**Hand-over after the visit to the toy distributor**

They want a table-top boxing robot kit worked by tap water, with no battery. A child builds it, then fights a friend's robot. Each kit holds one robot, its hand controller, a spare kangaroo face and a score counter. They plan on 40,000 kits a year.

What it has to do:
- Punch left and right separately, and lean at least 20 degrees to either side, with both of the player's hands on the controller.
- Punch like a boxer: the elbow opens and the fist turns over. The child can choose a jab or an uppercut, and set the guard wider or higher by hand.
- Keep its head up in normal play, lose it backwards to a good punch, and take it back with a flick.
- Count at least five knocks.
- Roll about the table, pushed from the controller.

Limits:
- Ages ten and up. It goes together by hand, without tools or glue.
- No taller than 230 mm upright with either face on. The kit is to weigh no more than 350 g dry.
- A finger pushes with 25 N. In the heat of a fight two hands pull the controller apart with 50 N, about 60 mm above the table. Nothing may break.
- The child must be able to see the water, to find air in it. Drips are certain, and the kit will be put away wet.
- EN 71 toy safety, including the limits on plasticisers.
- Works cost of 9 euros a kit, with its share of tooling.

The maker is a mid-sized consumer-goods firm. It has a toolroom, sheet-metal and woodworking shops, plastics presses and an assembly hall. Its regular suppliers do die casting, turned parts, extrusion, rubber, wire goods, thermoforming and printing.

# The design

### What a child's hands give

A 25 N finger and a hand on a lever are the only power, so I start from the water. Three closed circuits cover the brief: left punch, right punch and lean. Elbow and fist must follow the upper arm by linkage, because a cylinder of their own would add a tube for each.

The hardest load is the 50 N pull on the controller. At 60 mm above the table it puts about 2.5 N m on a pivot 10 mm high.

### Choices that fix the layout

| Question | Taken | Rejected, and why |
|---|---|---|
| Structure | Moulded, pegged pieces | Laser-cut plywood needs no moulds, but costs machine time in all 40,000 kits and swells when wet |
| Punch master | 10 mm bore on a 7.5 mm slave | With 7.5 mm at both ends the finger travels 9.9 mm, plus 8 mm for tube swelling |
| Arm return | Extension spring | Suction of 0.7 bar on 44 mm² gives 3.1 N against about 2.8 N of drag, and a finger can only push |
| Lean return | Suction, equal 14 mm bores | A two-way cylinder needs a fourth tube; the hand can pull as well as push |
| Pivots | Moulded pins, 0.25 mm play | Metal pins or bearings add bought parts, which works against the 9 euros |

### The punch: water budget and force

The slave moves 9.9 mm and takes 44.2 × 9.9 = 0.44 ml. The trigger gives 78.5 × 11 = 0.86 ml. I estimate that a soft tube swells by 0.36 ml at 3 bar, which leaves 0.06 ml for a bubble.

At 3 bar the slave pushes with 13.3 N. The spring has 17 coils of 0.6 mm wire and a rate of 0.42 N/mm. It pulls 3.4 N in guard and 7.6 N at full punch.

| Position | Lever | After spring | After 2.8 N drag | Knuckles' forward travel per radian | Fist force |
|---|---|---|---|---|---|
| Guard | 8.0 mm | 79 N mm | 57 N mm | 144 mm | 0.4 N |
| Full punch, 65° | 7.6 mm | 43 N mm | 22 N mm | 29 mm | 0.8 N |

A link from the forearm's heel to a fixed post opens the elbow by 121° while the upper arm swings 65°. The fist ends about 172 mm high, level with the head. A rib stops the elbow at 125°, so a knock cannot carry it over the link's dead centre. For an uppercut the link moves to a second post on the upper arm.

Twelve teeth on the upper arm drive a 14-tooth wheel, then an equal bevel pair. The fist therefore turns 121 × 12/14 = 104°.

### Leaning both ways with one tube

The waist piston carries a pin 11 mm beside the lean axis, running in a slot of the spine. Pressure of 1.5 bar gives 23 N × 11 mm = 0.25 N m, and suction of 0.7 bar gives 0.12 N m. After friction I expect 0.17 and 0.07 N m.

The upper body is about 100 g, some 40 mm above the axis. At 25° it asks 0.98 × 0.04 × sin 25° = 0.017 N m, and an outstretched arm about 0.01 more. Thin shells on the trunk and head keep this low.

### A controller to survive a tug

The right grip tilts to work the lean; the left one is fixed. A toe under the right grip, nearly as wide as its foot, ends the tilt in jaws of the base. Just above the toe the tongue is 24 × 5 mm: 50 × 49.8 / (24 × 5²/6) = 25 MPa, against about 40 MPa yield for ABS. The toe's corner there is sharp and on the stretched side; a notch factor of 1.6 already reaches yield, so it needs a radius. Two pairs of pegs on separate axes hold the left grip, so it cannot act as a hinge. The lower pair takes 50 × 51.3 / 12.35 = 208 N; the stress at its roots is still to be worked out.

### A head that falls only when hit

The head hinges at the top rear of the back pack and swings back 150°. A sprung tongue on its lever clicks into the pack and should let go at about 12 N mm. The head's weight adds about 5 N mm. A fist 35 mm above the hinge then needs 17/35 = 0.5 N.

### Guard and feet

Each shoulder sits in a yoke with moulded clicks: three heights (0, 22.5, 45°) and three swings (-25, 0, 25°).

The robot stands on its soles and two 22.6 mm wheels. Tipped back about 6°, it rides on the wheels and two rear rollers.

### Materials and processes

| Family | Material | Process | What it asks of the shape |
|---|---|---|---|
| Frames, shells, pins, gears, controller | ABS | Injection moulding | About 1° draft, hollow backs, round rods parted through their axes |
| Cylinders, fins, clamp pin, tube clip | Translucent blue copolyester | Injection moulding | Straight polished bores and 1.2 mm waterways on side cores |
| Six piston caps | NBR | Compression moulding | Parted off the sealing lips |
| Two return springs | Stainless 304 | Wound wire | A loop at each end; stainless because it gets wet |
| Three tubes | Soft PVC, 4 × 2.5 mm | Bought, cut to 360 mm | Plasticiser within toy limits |

At this volume moulds pay for themselves, and cost decides how many there are. One mould serves six pivot plugs, another seven rings, another six tube retainers. Pegs are 0.02 mm tight with two crush ribs 0.2 mm tight, so moulding scatter needs no sorting.

Each cap has two hollow lips standing 0.35 mm beyond the bore all round. They follow the wall when a side load pushes the piston over. Pressure spreads one lip, suction the other.

### Tubes

Each end goes over a 3.5 mm barb, and a retainer slides up behind it. Arm tubes are clamped 100 mm from the master, to free the tilting grip, and latched 145 mm from the slave, to free a raised shoulder. That leaves 115 mm between controller and tail.

### Building and filling

1. Build the feet, legs, forearms and arms; oil the caps and snap the collars on.
2. Thread two retainers on each tube, put it on its master and pump it full from a cup. Outside its grip a punch master sweeps 24 mm, or 1.88 ml; the tube holds 1.77 ml.
3. Press the punch masters into the grips, then close the grips and the lean master between the base halves.
4. Build up pelvis, spine, waist drive, legs, back pack, arms, chest and head.
5. Push each full tube on its slave with the piston right in, then close the latches.

To refill, slide the retainer back, pull the tube off its slave, take the master out of the controller and repeat step 2.

### Check against the brief

| Target | Verdict |
|---|---|
| 40,000 a year | Not shown: moulds suit the number, but press hours for 96 plastic shapes are to be worked out |
| Separate punches, both hands on the controller | Two separate circuits; the return to guard is to be tested, with only 0.6 N of spring to spare |
| Lean 20° each way | Geometry met, 25° before the tube's swelling, which is to be worked out; suction torque to be tested |
| Elbow opens, fist turns | Met: 121° and 104° |
| Jab or uppercut | Geometry met; the link's pressed plug and ring must come off, and how often they hold again is to be tested |
| Guard wider or higher | Met, three settings each way, but for one pair of them (below) |
| Head stays up, falls to a punch | To be tested: a punch gives 0.8 N at full reach but only 0.4 N as it starts, against 0.5 N, and the kangaroo face is heavier; the tongue's 0.45 mm catch must be trimmed to suit. The flick back is to be tested too |
| Five knocks | Met: six |
| Rolls from the controller | To be tested: the tubes do the pushing; if they buckle, a stiff bar from clamp to tail must be added |
| 230 mm | Met: 179 mm, about 208 with the kangaroo's ears |
| 350 g | Estimated 278 g; to be weighed |
| 25 N finger, 50 N pull | Pull 25 MPa in the tongue before its notch, which must be rounded; both to be tested |
| By hand, no tools or glue | To be tested: collars need an estimated 20 to 50 N, about twice that at the tightest, so the barbs' 0.3 mm catch must be eased |
| Visible water | Met in the cylinders: all six are translucent. The tubes are drawn opaque and must be bought clear. Each grip hides some of its punch master from outside, but is open toward the other grip; there the water shows from the barrel's floor to the piston, 37 - 0.1 - 6 = 30.9 mm from the tail, and the collar only begins at 37 - 4 = 33 mm |
| Drips, stored wet | To be tested; no piece can rot, and the only metal is stainless |
| EN 71 | To be tested, the tubes' plasticiser included |
| 9 euros | Not costed; shared moulds, moulded pivots and three tubes serve it, but the tooling must be priced before release |

Weak spots still open:
- A stiff pair of caps drags 3.1 N against the spring's 3.4 N in guard; their 0.9 mm lips must be made thinner.
- A bubble above 0.06 ml shortens the punch; more room needs a trigger stroke above 11 mm or a stiffer tube.
- With a shoulder fully raised and swung in, the glove stops on the face, about 7° short of its guard. The kangaroo's longer muzzle stops it sooner; how much is to be measured, and the top height or the inward swing cut back to suit, as the yoke stops the swing alike at every height.

design.py (build123d, millimetres) builds the pieces and their assembly, and ends with product, the parts list, where each made piece names the folder of its shop programs. Its other words: bodies: what moves as one, the first standing still; joins: how the copies of a body hold; joints: a tree, each at 0 in the pose drawn; stops: copies that meet at the end of a range; loops: pins that close a linkage; couples: gears, screws, belts and cables; followers: pushed along until they touch; springs: their two ends; cables: drawn only; order: each copy with the way it comes from, and how far; show: about six seconds of the product at work; beside: lies by the product; limbs: a latch, tab or flap that bends as part of its piece; yearly: how many are made in a year; spec: the ratings, loads, sizes and flows of such a product; drives: what moves each axis; tools: tool points with their payload. Part 1 of 4:

FILE: design.py
"""Water-driven boxing robot with its twin-grip controller, spare mask and score counter.

The robot faces -x and its left side is -y. "Out" is the distance from its middle plane.
Left pieces are drawn; right ones are their mirror images. Outlines are lists of corners (u, v) or (u, v, radius).
"""
import math
from functools import cache

from build123d import *


# Moulding and fits
DRAFT, PIN_DRAFT = 1.0, 0.6
WALL, GAP, PLAY, LEAD_IN = 1.4, 0.2, 0.25, 0.3
PRESS, CRUSH, SNUG = 0.02, 0.2, 0.06  # tight on the diameter: a peg's body, its two crush ribs, and the seat of a collar or retainer
PEG, SMALL_PEG, PLUG_PEG, TINY_PEG = 3, 2.4, 2.8, 1.8
PIVOT, MAIN_PIN, BOSS, RING = 5.2, 6, 5.6, 7.6

# Legs: places are (x, z)
HIP, HIP_REAR, KNEE, CALF = (-4, 73.5), (13.5, 63.5), (-22.7, 40.7), (-7.6, 41)
ANKLE, HEEL, STRUT_EYE, STAY_EYE = (-5.6, 23), (0.2, 25), (9.5, 28), (-3.5, 16)
WHEEL_D, WHEEL_WIDTH, AXLE = 22.6, 6, 4
HUB, ROLLER = (10.4, WHEEL_D / 2), (44.5, 7.5)
HIP_OUT, HIP_REAR_OUT, THIGH_OUT, SHIN_OUT, STRUT_OUT, FOOT_OUT, ROLLER_OUT = 15, 22, 32.5, 42.5, 42, 47.4, 45
KNEE_SPLIT, CALF_SPLIT, FENDER_OUT, INSTEP_OUT, FORK_SPLIT = 35, 38, 45, 53.5, 43
HIP_PEG, KNEE_PEG = 5, 4.5
THIGH_CENTRE, COVER_ANGLE, TRIM_ANGLE, COVER_R, COVER_SEAT = (5, 36), 113, 151, 32.3, 25.5
COVER_PEGS, SHOE_PEGS, SOLE_PEGS, FORK_PEGS = (-3.5, 10.5), (-10, -5), ((-29, -3.5), (-29, 3.5)), (7.5, 13)
WELT, SOLE_TOP, SHOE_TOP, ROLLER_SLOPE = 2, 6.5, 12.5, 25

# Waist: places are (y, z)
LEAN_AXIS, LEAN, LEAN_POST, CRANK_ARM, WAIST_PIN, CRANK_PIN, BACK_POST = (0, 95.4), 25, 7.5, 11, 4.6, 3.6, 4
COLUMN_X, COLUMN, COLUMN_GUIDE, WAIST_FLOOR, WAIST_MOUTH, WAIST_CAP_Z = 4.5, 9, 4, 55.5, 80, 67.2
SPINE_FRONT, SPINE_BACK, PELVIS_FRONT, PELVIS_WEB, PELVIS_BACK, PACK_BACK = 11.3, 14.8, 13.5, 21.8, 34, 33
PIN_SHANK, TRUNNION_IN = 4.5, 29.6
STAY_X, SLEEVE_PIVOT, ROD_PIVOT = 18.3, (12, 84), (15, 114)
ROD_PIN_END = SPINE_FRONT - 3  # a waist rod's pin runs through the spine into the chest frame
CYLINDER_PEGS, BELT_PEG_OUT, BELT_PEGS, TAIL_PEG, CHEST_PEGS, PACK_PEG, BACK_PEGS = (63, 71.5), 12.9, (68.8, 72.9), (3, 76), ((-7, 113.5), (7, 113.5), (0, 135)), (13, 123), (107, 115)
TAIL_POST, TAIL_GRIP, TAIL_SPREAD, TAIL_TOP, TAIL_NOTCH, TAIL_TUBE_Z, LATCH_PEGS = 60, 73.5, 57, 84, 23, 74.5, (10, 16.5)

# Trunk and head
RAISE_AXIS, RAISE_STEP, RAISE_NIB, SWIVEL_OUT, SWIVEL_STEP, YOKE_R, YOKE_NOSE, YOKE_HALF, YOKE_BODY, NIB, DIMPLE = (17, 134.5), 22.5, 12.5, 27, 25, 5, 5.8, 3.7, 3, 0.7, 2.6
KEY_HALF, KEY_HEIGHT, YOKE_STOP = 1.3, 2.7, 3.2  # the key that ends the swivel, and the pads that end the raise
CHEST_FRONT, CHEST_RIM, PLATE_PEGS = -9.5, -4, ((6, 120.6), (14, 120.6))
PACK_TOP, PACK_OUT, NECK, NECK_HALF, NECK_HUMP, HEAD_TIP = 140.5, 15.4, (33.5, 136.5), 4, 144.5, 150
CLICK_X, CLICK_THICK, CLICK_HALF, CLICK_R, CLICK_ANGLE, CLICK_CATCH = 24.2, 1, 1.2, 11, 203, 0.45  # the tongue that keeps the head up, and its nib about the neck's axis
HEAD_SPLIT, HEAD_BACK, NECK_PEG, NECK_PEGS, MASK_PEGS = -6, 7, 3.6, (149.5, 155.5), ((-7.5, 158), (7.5, 158))
CREST_PEGS, JAW_PEGS, EYE_PEG, CHEEK_PEG = ((-1.9, 165), (1.9, 165)), ((0, 145.5),), (7.5, 157.6), (8.6, 153.1)

# Arms: places are (x, z)
SHOULDER, ELBOW, FOREARM_HEEL, JAB_POST, UPPERCUT_POST, CRANK, TRUNNION = (5, 126), (-20, 99), (-26, 87.8), (12.6, 105), (-11, 130), (12, 120), (52, 134)
PUNCH, SHOULDER_R, SKIRT, JAB_BARREL, CRANK_POST, CRANK_END = 65, 11, (90, 225), 8.4, 5, 49.2
HEEL_BARREL = 8.4
ELBOW_STOP, STOP_RIB, STOP_OUT = 125, (6, 3), 43  # the elbow opens no further than this: the forearm's heel meets a rib so long and wide
TRUSS_IN, TRUSS_OUT, ARM_OUT, RAM_OUT, WRIST_OUT, FRAME_IN, FRAME_OUT, POST_OUT, LINK_IN, LINK_THICK, SPRING_OUT = 32.5, 35.6, 35.8, 43, 42.5, 49, 51, 44.6, 51.3, 2.7, 53.5
SHOULDER_END, LINK_END = 44.9, LINK_IN + LINK_THICK + GAP
MODULE, SECTOR_TEETH, GEAR_TEETH, MITRE_MODULE, MITRE_TEETH, MITRE_D, BACKLASH = 1, 12, 14, 1.1, 10, 12, 0.2
GEAR, GEAR_FLANGE = (ELBOW[0], ELBOW[1] + MODULE * (SECTOR_TEETH + GEAR_TEETH) / 2), WRIST_OUT - ARM_OUT - 0.3
GEAR_PIN, GEAR_IN, WRIST_PIN, PINION_BACK, CUFF_Z, GLOVE_Z, GLOVE_TURN, GLOVE_SPLIT, PADDLE_PEG, GLOVE_PEGS = 4.4, 31.6, 4.8, 121.3, 131.6, 133, 36, 6.5, (0, 6.5), ((-5, 19), (5, 19))
COVER_FRONT, COVER_REAR, FRAME_FRONT, FRAME_PEGS, FRAME_PEG_OUT = -31.5, -14.8, -25.5, (110, 126), 46
SPRING_D, SPRING_WIRE, SPRING_COILS, SPRING_POST, SADDLE_POST = 6, 0.6, 17, 3, 17

# Water circuits
SMALL_BORE, MEDIUM_BORE, LARGE_BORE, BARREL_WALL, CAP_LENGTH, COLLAR_FACE = 7.5, 10, 14, 1.4, 6, 2.4
KNOBS = {SMALL_BORE: (2.8, 4), MEDIUM_BORE: (4.8, 6.4), LARGE_BORE: (6.6, 9)}  # neck and head
LIP_FLARE, LIP_THICK, LIP_LENGTH = 0.35, 0.9, 1.4  # a cap's lips stand out so far beyond the bore
CATCH, CATCH_DEPTH, CATCH_WIDTH = 0.3, 2.2, 2.6  # the barbs that hold a collar on
SEAT_LAND, SEAT_RELIEF = 50, 0.1  # a collar's seat bears so many degrees to each side of a barb, and stands back between
PUNCH_RATIO = (SMALL_BORE / MEDIUM_BORE) ** 2  # finger travel over arm cylinder travel
TUBE, TUBE_BORE, TUBE_GRIP, WATERWAY, RAM_MOUTH, RAM_FLOOR, RAM_ROD = 4, 2.5, 3.7, 1.2, 30, 4.5, 4.6
NOZZLE_ROOT, NOZZLE_SHANK, NOZZLE_BARB, NOZZLE_LENGTH, TUBE_SEAT = 4.6, 3.25, 3.5, 7.5, 1.4

# Controller
CONTROL_Y, GRIP_RIM, BARREL_OUT, BARREL_TAIL, BARREL_SLOPE = 5, 38.5, 7, (236, 85), 11
BASE_FRONT, BASE_SPLIT, BASE_BACK, BASE_TOP, GRIP_PIVOT, FOOT_PIN_OUT, FOOT_HALF = 208, 228, 248.5, 14, (58, 10), 14.5, 12
MASTER_MOUTH, MASTER_FLOOR, MASTER_NOZZLE, MASTER_GUIDE, PLUNGER, NOSE, TRIGGER, KEEPER = 37, 4.6, 6.2, 6, 7, 56, 11, 48.5
PAD_SEAT = NOSE + TRIGGER
LEAN_TRUNNION, LEAN_SLOPE, LEAN_FLOOR, LEAN_MOUTH, LEAN_CAP, LEAN_EYE = (12, 14.5), 35, 7.5, 30, 22, 46
INSERT_PEGS, END_CAP_PEGS, FIN_PEGS, BRACKET_PEGS, BASE_PEGS = ((211.5, 66), (214.6, 32)), ((243.6, 70), (243.6, 79)), ((-33, 12.6), (-28, 12.6)), (-4, 4), ((-25, 7), (34, 3.6))
CLAMP_Y, CLAMP_FRONT, CLAMP_HALF, CLAMP_TUBE_Z, CLAMP_PITCH, CLAMP_PIN_Z, CLAMP_PEGS = -4.5, 199, 10.5, 16.5, 8.5, 6, (4.5, 10.5)

# Spare mask and counter
MASK_AT, MUZZLE_SPLIT, NOSE_RIM, NOSE_SEAT, EAR_ROOT, EAR_SPLAY = (62.3, -89.9, 0), -24, -41.5, -45, (-1, -12.9, 24.8), 43
MUZZLE_PEG_Z, NOSE_PEG_Z, EAR_PEG, EAR_PEG_D, BLADE, BLADE_Z, BLADE_LENGTH = 7.5, 13.4, (-5.7, -3.7), 4, 2.6, (8, 14), 7
KANGAROO_SEAT, KANGAROO_PITCH = (7, 156.5), 18  # where the mask sits on the head, nose down
KANGAROO_ON = Pos(KANGAROO_SEAT[0], 0, KANGAROO_SEAT[1]) * Rot(0, -KANGAROO_PITCH, 0)
BLADE_X = (HEAD_SPLIT - KANGAROO_SEAT[0]) / math.cos(math.radians(KANGAROO_PITCH)) + (BLADE_Z[0] - 0.8) * math.tan(math.radians(KANGAROO_PITCH))
COUNTER_AT, COUNTER_TURN, COUNTER_LENGTH, COUNTER_HALF, DECK_LOW, DECK_TOP = (85, -112.5, 0), 4, 87, 10.5, 3, 5.5
COUNTER_PITCH, COUNTER_PEG = 79.5, (4, 6)
SCORE_ZERO, SCORE_STEP, SCORE, TOP_SCORE, SLIDER_HALF = 20, 8.5, 3, 6, 7.5

SIDE, END, TOP = Plane.XZ, Plane.YZ, Plane.XY  # sketch (x, z) with height out to the left; (y, z) with height x; (x, y) with height z
CUT, KEEP = Mode.SUBTRACT, Mode.INTERSECT


# ---------------------------------------------------------------- features

def tan(degrees):
    return math.tan(math.radians(degrees))


def polar(at, radius, degrees):
    return at[0] + radius * math.cos(math.radians(degrees)), at[1] + radius * math.sin(math.radians(degrees))


def heading(a, b):
    return math.degrees(math.atan2(b[1] - a[1], b[0] - a[0]))


def spot(on, at, height=0):
    return on.from_local_coords((at[0], at[1], height))


def rect(u0, v0, u1, v1, radius=0):
    return [(u0, v0, radius), (u1, v0, radius), (u1, v1, radius), (u0, v1, radius)]


def bar(a, b, width, width_b=None, radius=0):
    """The outline of a straight bar from a to b."""
    way, end = heading(a, b), width_b or width
    return [(*polar(p, w / 2, way + turn), radius) for p, w, turn in ((a, width, -90), (b, end, -90), (b, end, 90), (a, width, 90))]


def both(half):
    """A symmetric outline from its half at positive u."""
    return half + [(-p[0], *p[1:]) for p in reversed(half) if p[0]]


def flipped(points):
    return [(-p[0], *p[1:]) for p in points]


def soft(points, radius):
    return [(p[0], p[1], radius) for p in points]


def outline(on, points, height, inset=0):
    """A closed wire with rounded corners, drawn inset from the points."""
    corners = [Vector(p[0], p[1]) for p in points]
    count = len(corners)
    hand = math.copysign(1, sum(corners[k - 1].cross(corners[k]).Z for k in range(count)))
    ways = [(corners[(k + 1) % count] - corners[k]).normalized() for k in range(count)]
    inward = [Vector(-w.Y, w.X) * hand for w in ways]
    corners = [c + (inward[k - 1] + inward[k]) * (inset / (1 + inward[k - 1].dot(inward[k]))) for k, c in enumerate(corners)]
    runs = []
    for k, (corner, point) in enumerate(zip(corners, points)):
        if len(point) < 3 or not point[2]:
            runs.append([corner])
            continue
        turn = math.acos(max(-1, min(1, ways[k - 1].dot(ways[k]))))
        radius = max(point[2] - inset * math.copysign(1, hand * ways[k - 1].cross(ways[k]).Z), 0.3)
        leg = min(radius * math.tan(turn / 2), 0.48 * (corner - corners[k - 1]).length, 0.48 * (corner - corners[(k + 1) % count]).length)
        crown = corner + (ways[k] - ways[k - 1]).normalized() * leg * math.tan(turn / 4)
        runs.append([corner - ways[k - 1] * leg, crown, corner + ways[k] * leg])
    runs = [[spot(on, (p.X, p.Y), height) for p in run] for run in runs]
    edges = []
    for run, following in zip(runs, runs[1:] + runs[:1]):
        if len(run) == 3:
            edges.append(Edge.make_three_point_arc(*run))
        edges.append(Edge.make_line(run[-1], following[0]))
    return Wire(edges)


def drafted(on, points, start, end, edge=0, draft=DRAFT):
    way, lean = math.copysign(1, end - start), tan(draft) * (abs(end - start) - edge)
    wires = [outline(on, points, start), outline(on, points, end - way * edge, lean)]
    return Solid.make_loft(wires + ([outline(on, points, end, lean + edge)] if edge else []), True)


def pad(on, points, start, end, edge=0, mode=Mode.ADD, draft=DRAFT):
    """A drafted extrusion, full size at start, with its far edge chamfered."""
    add(drafted(on, points, start, end, edge, draft), mode=mode)


def pocket(on, points, mouth, floor, edge=0, draft=DRAFT):
    pad(on, points, mouth, floor, edge, CUT, draft)


def slab(on, points, low, parting, high, edge=0):
    """An extrusion drafted both ways from its parting."""
    add([drafted(on, points, parting, end, edge) for end in (low, high)])


def window(on, points, low, parting, high):
    """An opening right through, narrowest at the parting."""
    add([drafted(on, points, parting, end, 0, -DRAFT) for end in (low, high)], mode=CUT)


def prism(on, points, start, end, mode=Mode.ADD):
    """A plain extrusion, for outlines that lie across the mould's draw."""
    extrude(Face(outline(on, points, start)), abs(end - start), dir=on.z_dir * math.copysign(1, end - start), mode=mode)


def revolved(start, toward, profile):
    """A solid of revolution; profile: (radius, distance from start)."""
    axis = Axis(Vector(start), Vector(toward) - Vector(start))
    across = axis.direction.cross(Vector(0.3, 0.5, 0.8)).normalized()
    return Solid.revolve(Face(Wire.make_polygon([axis.position + across * r + axis.direction * t for r, t in profile])), 360, axis)


def turned(start, toward, steps, mode=Mode.ADD):
    """A round bar; steps: (diameter, distance from start)."""
    add(revolved(start, toward, [(0, steps[0][1]), *((d / 2, t) for d, t in steps), (0, steps[-1][1])]), mode=mode)


def boss(on, at, d, start, end, edge=0, mode=Mode.ADD, draft=DRAFT):
    length = abs(end - start)
    tip = d - 2 * tan(draft) * (length - edge)
    turned(spot(on, at, start), spot(on, at, end), [(d, 0), (tip, length - edge)] + [(tip - 2 * edge, length)] * bool(edge), mode)


def barrel(on, at, d, low, parting, high, edge=0):
    """A boss drafted both ways from its parting."""
    half = [[(d - 2 * tan(DRAFT) * (abs(h) - edge), h - math.copysign(edge, h))] + [(d - 2 * tan(DRAFT) * (abs(h) - edge) - 2 * edge, h)] * bool(edge) for h in (low - parting, high - parting)]
    turned(spot(on, at, parting), spot(on, at, parting + 1), half[0][::-1] + [(d, 0)] + half[1])


def pin(on, at, d, root, tip):
    """A drafted pin with a lead-in; it starts a little inside the face that carries it."""
    length = abs(tip - root)
    end = d - 2 * tan(PIN_DRAFT) * (length - LEAD_IN)
    turned(spot(on, at, root), spot(on, at, tip), [(d + tan(PIN_DRAFT), -0.5), (end, length - LEAD_IN), (end - 2 * LEAD_IN, length)])


def peg(on, at, d, root, tip):
    """A pin that presses into a socket of size d; two sharp ribs crush and take up the moulds' scatter."""
    pin(on, at, d + PRESS, root, tip)
    length, way = abs(tip - root), math.copysign(1, tip - root)
    def ribs(depth, sunk):
        crest = (d + CRUSH) / 2 - depth * tan(PIN_DRAFT) - sunk
        return outline(on, [(at[0] + u, at[1] + v) for u, v in both([(crest - 0.35, -0.35), (crest, 0), (crest - 0.35, 0.35)])], root + way * depth)
    add(Solid.make_loft([ribs(-0.3, 0), ribs(length - 1, 0), ribs(length - 0.4, 0.2)], True))


def socket(on, at, d, mouth, floor, lead_in=LEAD_IN):
    """A drafted hole with a lead-in at its mouth."""
    depth, slope = abs(floor - mouth), 2 * tan(PIN_DRAFT)
    turned(spot(on, at, mouth), spot(on, at, floor), [(d + 2 * lead_in, 0), (d - slope * lead_in, lead_in), (d - slope * depth, depth)], CUT)


def bearing(on, at, d, mouth, floor):
    """A hole in which a pin of size d runs."""
    socket(on, at, d + PLAY, mouth, floor)


def hole(on, at, d, start, end):
    boss(on, at, d, start, end, mode=CUT, draft=0)


def form(on, levels, grow=0, ruled=True, past=0):
    """A sculpted body through levels (height, outline), rim first; grow thickens it all over, and past carries it beyond the rim."""
    way = math.copysign(1, levels[1][0] - levels[0][0])
    return Solid.make_loft([outline(on, points, height + way * (grow if k else -past), -grow) for k, (height, points) in enumerate(levels)], ruled)


def room(on, levels, ruled=True, wall=WALL):
    add(form(on, levels, -wall, ruled, 0.05), mode=CUT)


def stud(on, at, d, seat, beyond, skin):
    """A boss inside a shell: d across at its seat, it thickens toward beyond and ends where it leaves the solid skin."""
    length = abs(beyond - seat)
    add(revolved(spot(on, at, seat), spot(on, at, beyond), [(0, 0), (d / 2, 0), (d / 2 + length * tan(PIN_DRAFT), length), (0, length)]) & skin)


def engrave(on, points, levels, depth=0.5, ruled=True):
    """A shallow recess inside that outline, which follows a sculpted skin."""
    way = math.copysign(1, levels[1][0] - levels[0][0])
    add(drafted(on, points, levels[-1][0] + way, levels[0][0] - way / 10, draft=PIN_DRAFT) - form(on, levels, -depth, ruled, 0.2), mode=CUT)


def mid_wall(on, levels):
    """The body that reaches half way through a shell's wall."""
    return form(on, levels, -WALL / 2, past=5)


def mirrored(piece):
    with BuildPart() as part:
        add(piece.mirror(Plane.XZ))
    return part.part


def place(at, out=0, slope=0):
    """The place (x, z), so far out to the left, with the piece's x axis raised by slope."""
    return Pos(at[0], -out, at[1]) * Rot(0, -slope, 0)


def flank(teeth, module, radius):
    """Half the angle that an involute tooth covers at that radius, in degrees."""
    pitch = teeth * module / 2
    involute = lambda r: math.tan(a := math.acos(min(1, pitch * math.cos(math.radians(20)) / r))) - a
    return math.degrees((math.pi * module / 4 - BACKLASH / 2) / pitch + involute(pitch) - involute(radius))


def spur(on, at, teeth, first, start, end):
    """Involute teeth of MODULE with one of them at the angle first; the whole wheel shrinks a little toward end, for draft."""
    pitch, wires = teeth * MODULE / 2, []
    radii = (pitch - 1.2 * MODULE, pitch, pitch + 0.85 * MODULE)
    for height, thin in ((start, 0), (end, 0.06)):
        corner = lambda k, r, way: spot(on, polar(at, r - thin, first + 360 * k / teeth + way * (flank(teeth, MODULE, r) - math.degrees(thin / r))), height)
        edges = []
        for k in range(teeth):
            rise, fall = [corner(k, r, -1) for r in radii], [corner(k, r, 1) for r in radii[::-1]]
            edges += [Edge.make_three_point_arc(*rise), Edge.make_line(rise[2], fall[0]), Edge.make_three_point_arc(*fall), Edge.make_line(fall[2], corner(k + 1, radii[0], -1))]
        wires.append(Wire(edges))
    add(Solid.make_loft(wires, True))


def mitre(on, first, back):
    """A 45 degree bevel wheel with its apex at the plane's origin; its teeth run out against a flange at that height."""
    pitch, toe, root = MITRE_TEETH * MITRE_MODULE / 2, 0.7, -1.15 * MITRE_MODULE
    cone = pitch * math.sqrt(2)  # also the radius of the equivalent spur wheel
    heel = lambda rise: (pitch + rise / math.sqrt(2), pitch - rise / math.sqrt(2))
    r, h = heel(root)
    turned(on.origin, spot(on, (0, 0), 1), [(2 * r * toe, h * toe), (2 * r * back / h, back)])
    teeth = []
    for k in range(MITRE_TEETH):
        angle = first + 360 * k / MITRE_TEETH
        side = [(rise, (cone + max(rise, -0.4)) * math.radians(flank(2 * cone / MITRE_MODULE, MITRE_MODULE, cone + max(rise, -0.4))) + 0.04 * (rise < 0)) for rise in (root - 0.3, 0, 0.8 * MITRE_MODULE)]
        wires = []
        for size in (1.5, toe + 0.01):
            left, right = ([spot(on, polar(polar((0, 0), heel(rise)[0] * size, angle), way * w * size, angle + 90), heel(rise)[1] * size) for rise, w in side] for way in (-1, 1))
            wires.append(Wire([Edge.make_three_point_arc(*left), Edge.make_line(left[2], right[2]), Edge.make_three_point_arc(*right[::-1]), Edge.make_line(right[0], left[0])]))
        teeth.append(Solid.make_loft(wires, True))
    add(teeth)
    boss(on, (0, 0), MITRE_D, back, 0, mode=KEEP)


# ---------------------------------------------------------------- legs

def over_thigh(angle, out=0):
    """The frame of a cover that lies on the thigh's arc, its z pointing away from the arc's centre."""
    return place(THIGH_CENTRE, out, angle - 90)


@cache
def make_left_thigh():
    cover, trim = (Plane(over_thigh(angle, THIGH_OUT)) for angle in (COVER_ANGLE, TRIM_ANGLE))
    seat = lambda frame, u: (spot(frame, (u, 0), COVER_SEAT).X, spot(frame, (u, 0), COVER_SEAT).Z)
    beam = [(-24, 41), seat(trim, -4), seat(trim, 5), seat(cover, -9), seat(cover, 14), (12, 66), (14, 61), (4, 58.3), (-8, 52.5), (-12, 47.5), (-19.5, 39)]
    latch = [polar(THIGH_CENTRE, r, a) for r, a in ((33, 131), (34.4, 135), (34.4, 145), (29.5, 145), (25, 140), (25, 131))]
    with BuildPart() as part:
        slab(SIDE, beam, THIGH_OUT - 1.8, THIGH_OUT, THIGH_OUT + 1.8)
        slab(SIDE, latch, THIGH_OUT - 2.9, THIGH_OUT, THIGH_OUT + 2.9, 0.4)
        slab(SIDE, bar((-9, 50), (-2.5, 30), 7, 5.5, 2), THIGH_OUT - 2, THIGH_OUT, THIGH_OUT + 2, 0.5)
        turned(spot(SIDE, (-7, 46.5), THIGH_OUT), spot(SIDE, (12, 60), THIGH_OUT), [(5, 0), (5, 9), (3.6, 9.5), (3.6, 15), (5, 15.5), (5, 21)])
        pad(SIDE, [(-10, 51.5), (-3, 54.3), (5, 56.3), (5.5, 59), (-4, 57.3), (-11, 54)], THIGH_OUT, 42.5, 0.5)
        barrel(SIDE, KNEE, 9, 25, THIGH_OUT, KNEE_SPLIT, 0.5)
        barrel(SIDE, CALF, 9, 30, THIGH_OUT, CALF_SPLIT, 0.5)
        barrel(SIDE, HIP_REAR, 9, HIP_REAR_OUT, THIGH_OUT, 35.5)
        boss(SIDE, HIP, 13, 26.8, HIP_OUT, 0.4)
        pad(SIDE, bar(HIP, (0.5, 58.5), 7, 6, 1), 26.8, 23.5)
        slab(SIDE, [(-3.2, 56.4), (4, 58.6), (2.9, 62.83), (-3.9, 60.1)], 23.5, 26.8, THIGH_OUT)
        peg(SIDE, KNEE, KNEE_PEG, KNEE_SPLIT, KNEE_SPLIT + 6)
        peg(SIDE, CALF, KNEE_PEG, CALF_SPLIT, CALF_SPLIT + 6)
        for frame, u in ((cover, COVER_PEGS[0]), (cover, COVER_PEGS[1]), (trim, 0)):
            peg(frame, (u, 0), PEG, COVER_SEAT, COVER_SEAT + 3.2)
        socket(SIDE, KNEE, 4.8, 25, 33.2, 1)
        socket(SIDE, CALF, 4.8, 30, 36.2)
        socket(SIDE, HIP, HIP_PEG, HIP_OUT, 22.3)
        socket(SIDE, HIP, 9.5, 26.8, 23.8)
        socket(SIDE, HIP_REAR, KNEE_PEG, HIP_REAR_OUT, 27.5)
        socket(SIDE, HIP_REAR, 6, 35.5, 29)
    return part.part


def make_right_thigh():
    return mirrored(make_left_thigh())


def thigh_shell(out, behind, ahead):
    """The chamfered channel that the thigh cover and knee trim share, swept round the thigh's arc."""
    outside = [(12.8, COVER_R - 7), (12.4, COVER_R - 3.7), (7.2, COVER_R)]
    inside = [(6.7, COVER_R - WALL), (11.1, COVER_R - 4.5), (11.4, COVER_R - 7)]
    section = outside + flipped(outside)[::-1] + flipped(inside)[::-1] + inside
    start = Plane((0, -out, 0), x_dir=(0, 1, 0), z_dir=(1, 0, 0)).rotated((0, -ahead, 0))
    revolve(Face(outline(start, section, 0)), Axis.Y, behind + ahead)


def make_left_thigh_cover():
    with BuildPart() as part:
        thigh_shell(THIGH_OUT, 29, 28.5)
        for u in COVER_PEGS:
            stud(TOP, (u, -THIGH_OUT), 5.2, COVER_SEAT, COVER_R, revolved((0, 0, 0), (0, -1, 0), [(0, 0), (COVER_R - 0.6, 0), (COVER_R - 0.6, 50), (0, 50)]))
            socket(TOP, (u, -THIGH_OUT), PEG, COVER_SEAT, COVER_SEAT + 3.4)
        pocket(TOP, rect(-20, -THIGH_OUT - 3.4, -7.9, -THIGH_OUT + 3.4), 34, 20)  # round the knee latch
        pocket(TOP, rect(-0.5, -27.3, 22, -15), 34, 18)  # round the hip stub
    return part.part


def make_right_thigh_cover():
    return mirrored(make_left_thigh_cover())


def make_knee_trim():
    with BuildPart() as part:
        thigh_shell(0, 9, 9.5)
        for way in (1, -1):
            pad(TOP, [(-9, way * 6.3), (-9, way * 16), (1.5, way * 16)], 34, 20, mode=CUT, draft=2)
            pocket(TOP, rect(-7, way * 4.2 - 1.5, -2.3, way * 4.2 + 1.5), 34, COVER_R - 0.7)
        boss(TOP, (0, 0), BOSS, COVER_R - 0.8, COVER_SEAT)
        socket(TOP, (0, 0), PEG, COVER_SEAT, COVER_SEAT + 3.9)
        pocket(TOP, rect(2.6, -3.3, 9, 3.3), 34, 26.5)  # round the knee latch
    return part.part


@cache
def make_left_shin():
    instep = [(-15.3, 18.3), (-12.5, 22), (-8.5, 22), (-1.2, 17.5), (-1.6, SHOE_TOP), (-11.5, SHOE_TOP)]
    instep_room = [(-13, 18.4), (-11.7, 20.2), (-9.3, 19.6), (-3.2, 16.6), (-3.3, SHOE_TOP + 1.5), (-10.6, SHOE_TOP + 1.5)]
    at = lambda p, out=SHIN_OUT: spot(SIDE, p, out)
    laces = [step for t in (1.5, 4, 6.5) for step in ((4, t - 0.6), (5.8, t - 0.3), (5.8, t + 0.6), (4, t + 0.9))]
    with BuildPart() as part:
        turned(at(KNEE), at(ANKLE), [(6.4, 2), (6.4, 8), (5.2, 8.5), (5.2, 10), (4, 10.3), (4, 14.5), (5.6, 15), (5.6, 17), (6.6, 17.5), (6.6, 22)])
        turned(at(CALF), at(HEEL), [(5.4, 2), (5.4, 8.5), (3.8, 9), (3.8, 12), (5, 12.5), (5, 16)])
        barrel(SIDE, KNEE, 8.4, KNEE_SPLIT, SHIN_OUT, 46.6, 0.5)
        barrel(SIDE, CALF, 8.6, CALF_SPLIT, SHIN_OUT, 48.8, 0.6)
        boss(SIDE, CALF, 5.6, 48.8, 50, 0.4)
        barrel(SIDE, ANKLE, 9.4, 39, SHIN_OUT, 49.5, 0.8)
        boss(SIDE, ANKLE, 6.2, 49.5, 50.7, 0.4)
        barrel(SIDE, HEEL, 6.2, 39.5, FENDER_OUT, 51.5, 0.6)
        slab(SIDE, instep, 40.7, FOOT_OUT, INSTEP_OUT, 0.8)
        pad(SIDE, bar(HEEL, (13, 28.8), 5.6, 5, 2), FENDER_OUT, 48.3, 0.5)
        pocket(SIDE, bar((4.5, 26.3), (11.5, 28.4), 1.4), 48.3, 47.3)
        turned(at((-13, 16.6), FOOT_OUT), at((-26.5, 11.5), FOOT_OUT), [(4, -1), *laces, (4, 8.6), (5.2, 9), (5.2, 13), (3.6, 14)])
        for x in SHOE_PEGS:
            peg(TOP, (x, -FOOT_OUT), SMALL_PEG, SHOE_TOP, SHOE_TOP - 4)
        peg(SIDE, STAY_EYE, SMALL_PEG, INSTEP_OUT, INSTEP_OUT + 2.6)
        peg(SIDE, STRUT_EYE, PEG, FENDER_OUT, FENDER_OUT - 6)
        pocket(SIDE, instep_room, 40.6, INSTEP_OUT - 1.6)
        socket(SIDE, KNEE, KNEE_PEG, KNEE_SPLIT, 44.6)
        socket(SIDE, CALF, KNEE_PEG, CALF_SPLIT, 47.3)
        socket(SIDE, CALF, 1.6, 50, 49)
        socket(SIDE, (-9.8, 14.6), 1.2, INSTEP_OUT, INSTEP_OUT - 0.5, 0.1)
        socket(SIDE, (ANKLE[0], ANKLE[1] + 0.6), 4.4, 39, 47.8)
        socket(SIDE, HEEL, 2.6, 39.5, 49.5)
        for a, b in ((5.2, 7.4), (16.5, 19)):
            pocket(SIDE, bar(*(polar(KNEE, t, heading(KNEE, ANKLE)) for t in (a, b)), 2), 38, SHIN_OUT + 1)
    return part.part


def make_right_shin():
    return mirrored(make_left_shin())


def foot_plan(grow, heel):
    half = [(-33 - grow, 6.2 + grow, 3.5 + grow), (-25, 8.2 + grow, 12), (heel, 8.2 + grow, 0.8)]
    return half + [(x, -y, r) for x, y, r in half[::-1]]


def make_shoe():
    with BuildPart() as part:
        add(form(TOP, [(z, foot_plan(-inset, -1.5 - inset / 2)) for z, inset in ((SOLE_TOP, 0), (10.4, 0.25), (11.9, 0.7), (SHOE_TOP, 1.7))]))
        for way in (1, -1):
            add(form(TOP, [(SHOE_TOP - 0.1, rect(-23, way * 3.5, -11.9, way * 6.5)), (17, rect(-16, way * 3.7, -15, way * 5.8))]))
            pad(TOP, rect(-14, way * 7, -7.5, way * 8.7), SOLE_TOP, SHOE_TOP - 0.8, 0.4)
        pocket(TOP, foot_plan(-WALL - 0.2, -1.5 - WALL), SOLE_TOP, SHOE_TOP - WALL, 0.6, 3)
        for x in SHOE_PEGS:
            boss(TOP, (x, 0), 4.6, SHOE_TOP - 1, SHOE_TOP - 4.3)
        for at in SOLE_PEGS:
            boss(TOP, at, 4.4, SHOE_TOP - 1.2, SOLE_TOP)
            socket(TOP, at, SMALL_PEG, SOLE_TOP, SOLE_TOP + 4)
        for x in SHOE_PEGS:
            socket(TOP, (x, 0), SMALL_PEG, SHOE_TOP, SHOE_TOP - 4.3)
        pocket(TOP, rect(-26.9, -3.2, -12.4, 3.2, 1), SHOE_TOP + 0.1, SHOE_TOP - 2)
    return part.part


def make_sole():
    with BuildPart() as part:
        pad(TOP, foot_plan(1.1, 3), WELT, SOLE_TOP, draft=9)
        pad(TOP, rect(-26.5, -5.6, -2.4, 5.6, 2), WELT, 0, 0.6)
        pocket(TOP, rect(-25.8, -6.6, -3.3, 6.6, 2), SOLE_TOP, WELT + WALL)
        pocket(TOP, rect(-25, -4.1, -3.9, 4.1, 1), WELT + WALL, WALL)
        pocket(TOP, rect(-1.8, -3.6, 6, 3.6), SOLE_TOP, -1)  # for the wheel
        pocket(TOP, rect(-32, -5.2, -27.9, 5.2, 1.5), WELT, SOLE_TOP - 1.8)
        for way in (1, -1):
            add(form(TOP, [(SOLE_TOP, rect(-1.3, way * 4, 2.1, way * 8.3)), (SOLE_TOP + 3, rect(0.6, way * 4.1, 1.9, way * 8))]))  # the heel's kick
            pocket(TOP, rect(-1.6, way * 5, 1, way * 7.4, 0.6), WELT, SOLE_TOP - 0.8)
        for at in SOLE_PEGS:
            peg(TOP, at, SMALL_PEG, SOLE_TOP, SOLE_TOP + 3.6)
    return part.part


def make_wheel():
    """Its axle's tip is toward +z."""
    half, rim = WHEEL_WIDTH / 2, WHEEL_D / 2
    with BuildPart() as part:
        with BuildSketch(Plane.XZ):
            add(Face(outline(TOP, [(rim - 3.4, 0), (rim - 3.1, -half, 1), (rim - 0.2, -half, 2), (rim, 0), (rim - 0.2, half, 2), (rim - 3.1, half, 1)], 0)))
        revolve(axis=Axis.Z)
        barrel(TOP, (0, 0), 7, -half, 0, half)
        for k in range(3):
            slab(TOP, bar(polar((0, 0), 2.6, 120 * k + 30), polar((0, 0), rim - 2.5, 120 * k + 30), 1.8), -1.8, 0, 1.8)
        bearing(TOP, (0, 0), AXLE, -half, half)
    return part.part


def make_wheel_stay():
    """Along x from the instep's peg to the axle; z is out from the instep."""
    length, hub_in = math.dist(STAY_EYE, HUB), FOOT_OUT + WHEEL_WIDTH / 2 + GAP - INSTEP_OUT
    with BuildPart() as part:
        pad(TOP, bar((0, 0), (length, 0), 3.6, 6), 0, 1.6, 0.4)
        boss(TOP, (0, 0), 5, 0, 2.6, 0.4)
        barrel(TOP, (length, 0), 6.8, hub_in, 0, 2.8, 0.4)
        socket(TOP, (0, 0), SMALL_PEG, 0, 2.6)
        socket(TOP, (length, 0), PEG, hub_in, 2.8)
    return part.part


def along_fork(distance):
    return polar(ROLLER, distance, 180 - ROLLER_SLOPE)


@cache
def make_left_strut():
    coil_end, wheel_in = (29, 21.5), FOOT_OUT - WHEEL_WIDTH / 2 - GAP
    coil = [step for k in range(6) for t in [4.2 + 2.3 * k] for step in ((3.6, t - 0.3), (6, t + 0.2), (6, t + 1.1), (3.6, t + 1.6))]
    with BuildPart() as part:
        barrel(SIDE, HUB, 13, 38.5, STRUT_OUT, wheel_in, 0.8)
        boss(SIDE, HUB, 6, 38.5, 36.8, 0.5)
        socket(SIDE, HUB, 2.6, 36.8, 42.5)
        add(revolved(spot(SIDE, HUB, wheel_in), spot(SIDE, HUB, 0), [(2.8, 0), (4.9, 0), (4.7, 3.8), (3, 3.8)]), mode=CUT)
        barrel(SIDE, STRUT_EYE, 6.4, 35, STRUT_OUT, FENDER_OUT, 0.4)
        slab(SIDE, bar(polar(HUB, 5.5, 93), STRUT_EYE, 2.2), STRUT_OUT - 1.4, STRUT_OUT, STRUT_OUT + 1.4)
        turned(spot(SIDE, STRUT_EYE, STRUT_OUT), spot(SIDE, coil_end, STRUT_OUT), [(3.6, 2), *coil, (3.6, 19.5)])
        barrel(SIDE, coil_end, 4.8, STRUT_OUT - 2.3, STRUT_OUT, STRUT_OUT + 2.6, 0.4)
        slab(SIDE, bar(coil_end, along_fork(15), 2.6), STRUT_OUT - 1.2, STRUT_OUT, FORK_SPLIT)
        slab(SIDE, bar(polar(HUB, 5.5, 12), along_fork(15), 5), STRUT_OUT - 2, STRUT_OUT, FORK_SPLIT)
        pocket(SIDE, bar((18, 12.6), (25.5, 13.3), 1.8), STRUT_OUT - 2, STRUT_OUT - 0.8)
        slab(SIDE, bar(along_fork(17), along_fork(4.3), 7, radius=1), STRUT_OUT - 3, STRUT_OUT, FORK_SPLIT, 0.6)
        slab(SIDE, bar(along_fork(6), along_fork(-2.6), 5.2, radius=2.4), STRUT_OUT - 1.2, STRUT_OUT, FORK_SPLIT)
        pin(SIDE, HUB, AXLE, wheel_in, wheel_in + WHEEL_WIDTH + 2 * GAP)
        peg(SIDE, HUB, PEG, wheel_in + WHEEL_WIDTH + 2 * GAP, 55.5)
        for t in FORK_PEGS:
            peg(SIDE, along_fork(t), SMALL_PEG, FORK_SPLIT, FORK_SPLIT + 3.6)
        socket(SIDE, STRUT_EYE, PEG, FENDER_OUT, 35)
        socket(SIDE, coil_end, 1.8, STRUT_OUT + 2.6, STRUT_OUT)
        hole(SIDE, ROLLER, 2 + PLAY, STRUT_OUT - 2, FORK_SPLIT)
    return part.part


def make_right_strut():
    return mirrored(make_left_strut())


def make_roller_fork():
    """The roller's axis is z, out from the strut; the body runs to -x."""
    levels = [(0, rect(-17.5, -4, -4.2, 4, 1.5)), (2.5, rect(-17.4, -3.8, -4.3, 3.8, 1.5)), (4.8, rect(-17, -2.7, -4.4, 2.7, 1.2)), (5.9, rect(-16, -1.1, -4.5, 1.1, 0.6))]
    with BuildPart() as part:
        add(form(TOP, levels, ruled=False))
        pad(TOP, rect(-6, -2.6, 2.6, 2.6, 2.4), 4, 5.4)
        for t in FORK_PEGS:
            socket(TOP, (-t, 0), SMALL_PEG, 0, 4)
        hole(TOP, (0, 0), 2 + PLAY, 3, 6)
    return part.part


def make_roller():
    with BuildPart() as part:
        barrel(TOP, (0, 0), 7.4, -1.8, 0, 1.8, 0.6)
        for way in (1, -1):
            pin(TOP, (0, 0), 2, way * 1.8, way * 4)
    return part.part


# ---------------------------------------------------------------- cylinders, caps and pins

def knob(bore):
    """The knob over which a piston cap is stretched; its head lies between the lips: (diameter, distance from the cap's back)."""
    neck, head = KNOBS[bore]
    return [(neck, -0.3), (neck, 2.2), (head, 2.2), (head, 3.5), (head - 1.2, 4.1)]


def piston_cap(bore):
    """Soft rubber (45 Shore A), oiled; its back is at z = 0. Only two thin, hollow lips touch the bore: the water spreads the front one, and the air the rear one under suction."""
    r, tip, front = bore / 2, bore / 2 + LIP_FLARE, CAP_LENGTH - 0.3
    lip = [(r - 1.4, LIP_LENGTH), (r - 1.1, LIP_LENGTH), (tip - LIP_THICK, 0), (tip, 0), (tip, 0.25), (r - 0.25, LIP_LENGTH + 0.4)]
    with BuildPart() as part:
        add(revolved((0, 0, 0), (0, 0, 1), [(0, 0), (r - 1.5, 0), *lip, *((a, front - z) for a, z in lip[::-1]), (r - 1.6, CAP_LENGTH), (0, CAP_LENGTH)]))
        turned((0, 0, 0), (0, 0, 1), knob(bore), CUT)
    return part.part


def make_small_cap():
    return piston_cap(SMALL_BORE)


def make_medium_cap():
    return piston_cap(MEDIUM_BORE)


def make_large_cap():
    return piston_cap(LARGE_BORE)


def nozzle(seat, way, buried):
    """A barbed nozzle whose tip enters the 4 x 2.5 mm tube; the tube goes on up to the root, and the retainer up to seat."""
    root, cone = NOZZLE_ROOT + SNUG, [(NOZZLE_BARB + 0.15, TUBE_SEAT), (NOZZLE_BARB + 0.1, 2.8), (NOZZLE_SHANK, 3.8), (NOZZLE_SHANK, 5)]
    turned(seat, Vector(seat) + Vector(way), [(5.2, -buried), (5.2, 0), (root, 0), (root, TUBE_SEAT - 0.2), (root - 0.4, TUBE_SEAT), *cone, (NOZZLE_BARB, 5), (NOZZLE_SHANK, NOZZLE_LENGTH - 1), (TUBE_BORE - 0.1, NOZZLE_LENGTH)])


def waterway(start, end):
    return revolved(start, end, [(0, 0), (WATERWAY / 2, 0), (WATERWAY / 2, math.dist(start, end)), (0, math.dist(start, end))])


def water_barrel(floor, mouth, bore):
    """The outside of a cylinder; at its mouth are a tapered seat and two barbs for the collar."""
    outside, length = bore + 2 * BARREL_WALL, math.dist(floor, mouth)
    turned(floor, mouth, [(1, -1.9), (outside - 1, -1.5), (outside + SNUG, -1), (outside + SNUG, length - 4), (outside + SNUG - 8 * tan(PIN_DRAFT), length - 0.25), (bore + 2 * LIP_FLARE, length)])
    on, r = Plane(mouth, x_dir=Vector(floor) - Vector(mouth), z_dir=(0, 1, 0)), outside / 2
    ramp = revolved(mouth, floor, [(r - 0.6, 0.4), (r - 0.1, 0.4), (r + CATCH, CATCH_DEPTH - 0.3), (r + CATCH, CATCH_DEPTH + 1), (r - 0.6, CATCH_DEPTH + 1)])
    for way in (1, -1):
        add(ramp & drafted(on, rect(0, -bore, CATCH_DEPTH, bore), 0, way * CATCH_WIDTH / 2))


def bore_core(floor, mouth, bore, channel, beyond=0):
    """The straight, polished bore with its lead-in and the channel under its floor."""
    length, rim = math.dist(floor, mouth), bore / 2 + LIP_FLARE + 0.05
    profile = [(0, -channel), (WATERWAY / 2 + 0.2, -channel), (WATERWAY / 2 + 0.3, 0), (bore / 2, 0), (bore / 2, length - 1), (rim, length)]
    return revolved(floor, mouth, profile + [(rim, length + beyond)] * bool(beyond) + [(0, length + beyond)])


def collar_seat(bore):
    """In a collar whose inner face is at z = 0: the seat for the cylinder below it, and windows for its barbs, which also keep it from turning."""
    r, rim = bore / 2 + BARREL_WALL, -4
    land = r * math.cos(math.radians(SEAT_LAND))
    socket(TOP, (0, 0), 2 * r, rim, 0)
    relief = revolved((0, 0, 0), (0, 0, 1), [(0, rim), (r + LEAD_IN, rim), (r + SEAT_RELIEF, 0), (0, 0)])
    add(relief & drafted(TOP, rect(-land, -bore, land, bore), rim, 0), mode=CUT)  # lets the collar go oval over the barbs
    for way in (1, -1):
        pocket(TOP, rect(way * (r - 0.6), -CATCH_WIDTH / 2 - PLAY, way * bore, CATCH_WIDTH / 2 + PLAY), 3, -CATCH_DEPTH - GAP)


def square_guide(rod, length):
    """A collar's guide for a square rod."""
    half = (rod + PLAY) / 2
    pocket(TOP, rect(-half, -half, half, half), 0, length, draft=-PIN_DRAFT)


def make_retainer():
    """Threaded on the tube first, it just passes the tube on the barb, and squeezes its wall by a fifth on the cone behind."""
    with BuildPart() as part:
        pad(TOP, rect(-7.5, -3.7, 7.5, 3.7, 3.5), 0, 3, 0.4)
        socket(TOP, (0, 0), NOZZLE_ROOT, 0, 3, 0.4)
        for way in (1, -1):
            pocket(TOP, rect(way * 3.6, -1.3, way * 5.8, 1.3, 0.6), 3, 1.2)
    return part.part


def headed_pin(head, d, length):
    """Presses into the end of a post and keeps a bearing on it; its head bears on z = 0."""
    with BuildPart() as part:
        boss(TOP, (0, 0), head, 0, -1.8, 0.4)
        peg(TOP, (0, 0), d, 0, length)
        socket(TOP, (0, 0), 2.2, -1.8, -0.8)
    return part.part


def make_lean_pin():
    return headed_pin(LEAN_POST + 2.5, AXLE, 8)


def make_trunnion_pin():
    return headed_pin(RING, PLUG_PEG, 5.5)


def make_ring():
    """A closed cap that presses on the tip of a pin, and keeps a link or gear on it."""
    with BuildPart() as part:
        boss(TOP, (0, 0), RING, 0, 2.2, 0.4)
        boss(TOP, (0, 0), 5.8, 2.2, 3.5, 0.4)
        socket(TOP, (0, 0), PLUG_PEG, 0, 2.5)
    return part.part


def make_plug():
    """An eight-sided head with a bar across its hollow end, on a peg that points to -z."""
    with BuildPart() as part:
        pad(TOP, [polar((0, 0), 4.4, 22.5 + 45 * k) for k in range(8)], 0, 5.4, 1.2)
        socket(TOP, (0, 0), 4.4, 5.4, 4, 0.2)
        pad(TOP, rect(-0.55, -2.8, 0.55, 2.8), 4, 6.2)
        peg(TOP, (0, 0), PLUG_PEG, 0, -4.5)
    return part.part

# ---------------------------------------------------------------- pelvis and waist

def make_pelvis():
    box = both([(11, 58.5, 2), (15, 61, 2), (15, 75.7, 1)])
    box_room = both([(10.5, 60, 1), (13.4, 62, 1), (13.4, 73.2, 0.5)])
    horn = [polar(polar(LEAN_AXIS, BACK_POST + 0.05, -LEAN), reach, 90 - LEAN) for reach in (14, 7)]  # stops the spine's post at full lean
    upper = both([(15, 70), (16, 86.5, 2), (11, 90, 2), (11, 99), (12.6, 105, 1), *horn, (0, 102, 3)])
    with BuildPart() as part:
        pad(END, box, PELVIS_WEB, PELVIS_FRONT, draft=PIN_DRAFT)
        pad(END, box, PELVIS_WEB, PELVIS_BACK, 1)
        pad(END, upper, PELVIS_WEB, PELVIS_WEB + 3.5)
        pad(END, both([(14, 72), (15.4, 85.5, 2), (6, 88, 2)]), PELVIS_WEB, PELVIS_BACK, 1)
        boss(END, LEAN_AXIS, LEAN_POST, PELVIS_WEB + 1, PELVIS_WEB + 6.5, 0.5)
        pin(END, LEAN_AXIS, LEAN_POST, PELVIS_WEB, SPINE_FRONT - GAP)
        pocket(END, box_room, PELVIS_FRONT, PELVIS_WEB)
        pocket(END, both([(10, 61, 1), (12.4, 62.5, 1), (12.4, 79, 1)]), PELVIS_BACK, PELVIS_WEB + 1.8)
        pocket(END, both([(7.5, 80.6, 1), (7.5, 85.3, 1)]), PELVIS_BACK, PELVIS_WEB + 1.8)
        for way in (1, -1):
            turned(spot(SIDE, HIP_REAR, way * 13.6), spot(SIDE, HIP_REAR, way * 30), [(5.2, 0), (5.2, HIP_REAR_OUT - 13.6)])
            peg(SIDE, HIP_REAR, KNEE_PEG, way * HIP_REAR_OUT, way * (HIP_REAR_OUT + 5))
            pad(END, rect(way * (BELT_PEG_OUT - 2.4), BELT_PEGS[0] - 2.4, way * 14.2, BELT_PEGS[1] + 2.4, 1.5), PELVIS_WEB, PELVIS_FRONT, draft=PIN_DRAFT)
            for z in BELT_PEGS:
                socket(END, (way * BELT_PEG_OUT, z), SMALL_PEG, PELVIS_FRONT, PELVIS_WEB - 1.5)
            boss(END, (way * TAIL_PEG[0], TAIL_PEG[1]), 7.6, PELVIS_WEB + 1.8, PELVIS_BACK)
            for z in (67.5, 71, 74.5):  # ribs on the flanks
                pad(END, rect(way * 14, z - 0.7, way * 16, z + 0.7), PELVIS_WEB, PELVIS_BACK - 2)
            bearing(END, (way * SLEEVE_PIVOT[0], SLEEVE_PIVOT[1]), PEG, PELVIS_WEB, PELVIS_BACK)
        for way in (1, -1):
            socket(END, (way * TAIL_PEG[0], TAIL_PEG[1]), AXLE, PELVIS_BACK, PELVIS_WEB + 3)
        for z in CYLINDER_PEGS:
            boss(END, (0, z), 6.8 if z < 70 else 7.6, PELVIS_WEB, PELVIS_FRONT)
            socket(END, (0, z), PEG, PELVIS_FRONT, PELVIS_WEB - 1)
        socket(END, LEAN_AXIS, AXLE, SPINE_FRONT - GAP, PELVIS_WEB + 6.5)
    return part.part


def make_belt():
    plan = [(0, -10.8), (8, -8.6), (14.2, -2.5), (15, 1.5), (17, 5), (17.3, PELVIS_FRONT - 0.1), (11.2, PELVIS_FRONT - 0.1), (10.7, 2), (7.8, -4), (0, -6.6)]
    plan = [(x, y) for y, x in plan] + [(x, -y) for y, x in plan[::-1] if y]
    side = [(-12, 72), (-12, 78.5), (0, 84), (PELVIS_FRONT, 85.2), (PELVIS_FRONT, 79), (-2, 77.5)]
    with BuildPart() as part:
        prism(TOP, plan, 70, 88)
        prism(SIDE, side, -20, 20, KEEP)
        for way in (1, -1):
            cheek = [(way * 11.2, 66), (way * HIP_OUT, 64.5), (way * HIP_OUT, 79.5), (way * 11.2, 79.5)]
            pad(END, cheek, HIP[0], 9)
            pad(END, rect(way * 11.45, 66.9, way * 14.6, 79.2), 8, PELVIS_FRONT, draft=PIN_DRAFT)
            add(form(END, [(HIP[0], cheek), (-8, [(way * 11.25, 68), (way * 14.9, 66.5), (way * 14.9, 79), (way * 11.25, 79)]), (-10.3, [(way * 11.3, 71.5), (way * 14.8, 71), (way * 14.8, 76), (way * 11.3, 76)])]))
            pad(END, rect(way * 8.9, 66.8, way * 11.8, 70.5), HIP[0], 6)
            peg(SIDE, HIP, HIP_PEG, way * HIP_OUT, way * (HIP_OUT + 7))
            for z in BELT_PEGS:
                peg(END, (way * BELT_PEG_OUT, z), SMALL_PEG, PELVIS_FRONT, PELVIS_FRONT + 4.5)
            pad(END, rect(way * 6.5, 75, way * 9.5, 78.8), -6.5, -9.6, 0.3)
    return part.part


WAIST_NOZZLE = (COLUMN_X + 8.7, 0, WAIST_FLOOR - 4)


def waist_bore(beyond=0):
    sump = drafted(TOP, rect(COLUMN_X - 1.2, -1.2, COLUMN_X + 6, 1.2, 1), WAIST_FLOOR + 0.1, WAIST_NOZZLE[2] - 1)  # keeps the waterway's core pin short
    return bore_core((COLUMN_X, 0, WAIST_FLOOR), (COLUMN_X, 0, WAIST_MOUTH), LARGE_BORE, 1, beyond) + sump


def waist_waterway(beyond=0):
    return waterway((COLUMN_X + 5, 0, WAIST_NOZZLE[2]), Vector(WAIST_NOZZLE) + Vector(NOZZLE_LENGTH + beyond, 0, 0))


def make_waist_cylinder():
    with BuildPart() as part:
        water_barrel((COLUMN_X, 0, WAIST_FLOOR), (COLUMN_X, 0, WAIST_MOUTH), LARGE_BORE)
        turned((COLUMN_X, 0, WAIST_FLOOR), (COLUMN_X, 0, 0), [(6.4, 0), (6.4, 6.2), (5.4, 6.8)])
        slab(SIDE, rect(COLUMN_X, WAIST_NOZZLE[2], COLUMN_X + 7.5, WAIST_FLOOR - 1), -2.7, 0, 2.7)
        nozzle(WAIST_NOZZLE, (1, 0, 0), 8.7)
        for z in CYLINDER_PEGS:
            boss(END, (0, z), 4.6, COLUMN_X + 7.5, PELVIS_FRONT)
            peg(END, (0, z), PEG, PELVIS_FRONT, PELVIS_FRONT + 5)
        add([waist_bore(), waist_waterway()], mode=CUT)
    return part.part


def make_waist_collar():
    half = COLUMN / 2 + 1.6
    with BuildPart() as part:
        boss(TOP, (0, 0), LARGE_BORE + 5.4, -4, 0)
        turned((0, 0, 0), (0, 0, 1), [(LARGE_BORE + 5.2, 0), (LARGE_BORE + 4, 1.6), (COLUMN + 6, 2.4)])
        pad(TOP, rect(-half, -half, half, half, 1.6), 1, COLUMN_GUIDE, 0.4)
        collar_seat(LARGE_BORE)
        square_guide(COLUMN, COLUMN_GUIDE)
    return part.part


def make_waist_piston():
    """The column is square, so that the collar keeps the crank pin in line with the spine's slot."""
    top, crank, half = LEAN_AXIS[1] + 5.5, (CRANK_ARM, LEAN_AXIS[1]), COLUMN / 2
    with BuildPart() as part:
        slab(END, rect(-half, WAIST_CAP_Z, half, top), COLUMN_X - half, COLUMN_X, COLUMN_X + half, 1.1)
        turned((COLUMN_X, 0, WAIST_CAP_Z), (COLUMN_X, 0, 0), knob(LARGE_BORE))
        slab(END, bar((3, crank[1]), crank, 7.5, 6), COLUMN_X - 1.8, COLUMN_X, COLUMN_X + 2.8)
        barrel(END, crank, 8.2, COLUMN_X - 2, COLUMN_X, COLUMN_X + 4.5)
        for low, high in ((WAIST_CAP_Z + 1.6, 78), (79.5, 88), (89.5, top - 2.2)):
            pocket(END, rect(-2.1, low, 2.1, high, 1), COLUMN_X + 5, COLUMN_X - 2.3)
        socket(END, crank, WAIST_PIN + 0.4, COLUMN_X - 2, COLUMN_X + 4.5)
    return part.part


def make_crank_pin():
    with BuildPart() as part:
        boss(TOP, (0, 0), 7.4, 0, -1.8, 0.4)
        pocket(TOP, rect(-2.8, -0.5, 2.8, 0.5), -1.8, -1.2)
        peg(TOP, (0, 0), WAIST_PIN + 0.4, 0, 6.5)
        pin(TOP, (0, 0), WAIST_PIN, 6.5, SPINE_BACK - COLUMN_X + 2)
    return part.part


def make_waist_sleeve():
    """Along z, with its pivot pin along x."""
    with BuildPart() as part:
        barrel(TOP, (0, 0), 6.2, -3, 0, 13, 0.4)
        turned((2, 0, 0), (3, 0, 0), [(4.4, 0), (4.4, PELVIS_WEB - STAY_X - 2 - GAP)])
        pin(END, (0, 0), PEG, PELVIS_WEB - STAY_X - GAP, PELVIS_WEB - STAY_X + 5)
        turned((0, 0, -3), (0, 0, 13), [(PEG + PLAY + 0.15, 0), (PEG + PLAY, 7), (PEG + PLAY + 0.18, 15.6), (PEG + 1, 16)], CUT)
    return part.part


def make_waist_rod():
    with BuildPart() as part:
        turned((0, 0, 0), (0, 0, -1), [(PEG, 0), (PEG, 26), (PEG - 0.8, 26.5)])
        barrel(END, (0, 0), 5, SPINE_BACK - STAY_X + GAP, 0, 2.5, 0.4)
        pin(END, (0, 0), PEG, SPINE_BACK - STAY_X + GAP, ROD_PIN_END - STAY_X)
    return part.part


def tail_arm(way):
    return Pos(TAIL_POST, 0, 0) * Rot(0, 0, way * TAIL_SPREAD)


def make_tail():
    parting = TAIL_PEG[1]
    with BuildPart() as part:
        slab(TOP, [(PELVIS_BACK + 0.15, -5.6), (TAIL_POST, -3.6), (TAIL_POST, 3.6), (PELVIS_BACK + 0.15, 5.6)], 68, parting, TAIL_TOP)
        prism(SIDE, [(30, 69), (38, 69), (47, parting), (62, parting), (62, 86), (45, TAIL_TOP), (36, 79.5), (30, 79.5)], -8, 8, KEEP)
        window(TOP, [(37, -3), (54.5, -2), (54.5, 2), (37, 3)], 67, parting, 86)
        pad(TOP, rect(46, -4, 47.6, 4), parting, TAIL_TOP - 1)
        for way in (1, -1):
            arm = Plane(tail_arm(way))
            pad(arm, rect(2, -3.6, 28, 3.6, 1), parting, TAIL_TOP)
            add(form(arm, [(parting, rect(13, -3.6, 28, 3.6, 1)), (70.5, rect(19, -3.4, 27.8, 3.4, 1))]))
            prism(Plane(tail_arm(way) * SIDE.location), [(TAIL_NOTCH - 2.3, 86), (TAIL_NOTCH - 2, TAIL_TUBE_Z - 2, 1.9), (TAIL_NOTCH + 2, TAIL_TUBE_Z - 2, 1.9), (TAIL_NOTCH + 2.3, 86)], -5, 5, CUT)
            for a in LATCH_PEGS:
                socket(arm, (a, 0), PEG, TAIL_TOP, 79)
            pocket(arm, rect(5.5, -2, 19, 2, 0.6), 70, 77.5)
            peg(END, (way * TAIL_PEG[0], parting), AXLE, PELVIS_BACK + 0.15, PELVIS_BACK - 7)
        barrel(TOP, (TAIL_POST, 0), 9, 74.5, parting, TAIL_TOP + 2, 1)
        pad(TOP, rect(TAIL_POST + 3, -3.6, TAIL_GRIP + 2.1, 3.6, 1.5), parting, TAIL_TOP - 2)
        pocket(TOP, rect(TAIL_POST + 6, -2, TAIL_GRIP - 3.4, 2, 0.6), parting, TAIL_TOP - 3.5)
        socket(TOP, (TAIL_POST, 0), 5.4, 74.5, TAIL_TOP)
        pocket(TOP, rect(TAIL_POST - 3, -0.5, TAIL_POST + 3, 0.5), TAIL_TOP + 2, TAIL_TOP + 1.4)
        socket(TOP, (TAIL_GRIP, 0), TUBE_GRIP + 0.1, TAIL_TOP - 2, parting)  # grips the waist tube
        pocket(TOP, rect(TAIL_GRIP + 0.5, -1.6, TAIL_GRIP + 3.5, 1.6), TAIL_TOP - 1, parting - 1)
    return part.part


def make_tail_latch():
    """In the frame of the tail's arm; its tongue presses the tube into the notch."""
    with BuildPart() as part:
        pad(TOP, rect(6.5, -3.8, 30, 3.8, 1), TAIL_TOP, TAIL_TOP + 2, 0.5)
        pad(TOP, [(24, -3.8), (32.5, -4.6, 1), (32.5, 4.6, 1), (24, 3.8)], TAIL_TOP + 1, TAIL_TOP + 3.2, 0.5)
        pad(TOP, rect(TAIL_NOTCH - 1.7, -3, TAIL_NOTCH + 1.7, 3), TAIL_TOP, TAIL_TUBE_Z - TUBE / 2 + TUBE_GRIP, 0.5)
        pad(TOP, rect(28.2, -3.2, 30, 3.2), TAIL_TOP, 73, 0.3)
        pad(TOP, rect(14, -5.2, 29.6, 5.2, 0.6), TAIL_TOP + 1, TAIL_TOP + 2.3, 0.4)
        for way in (1, -1):  # cheeks on each side of the tail's arm
            add(form(TOP, [(z, rect(start, way * (3.75 + thin), end, way * (5.2 - thin))) for z, start, end, thin in ((TAIL_TOP + 1, 14.6, 29, 0), (80.5, 17.5, 28.9, 0.08), (77.6, 20, 26.5, 0.14))]))
        for a in LATCH_PEGS:
            peg(TOP, (a, 0), PEG, TAIL_TOP, TAIL_TOP - 4.5)
    return part.part
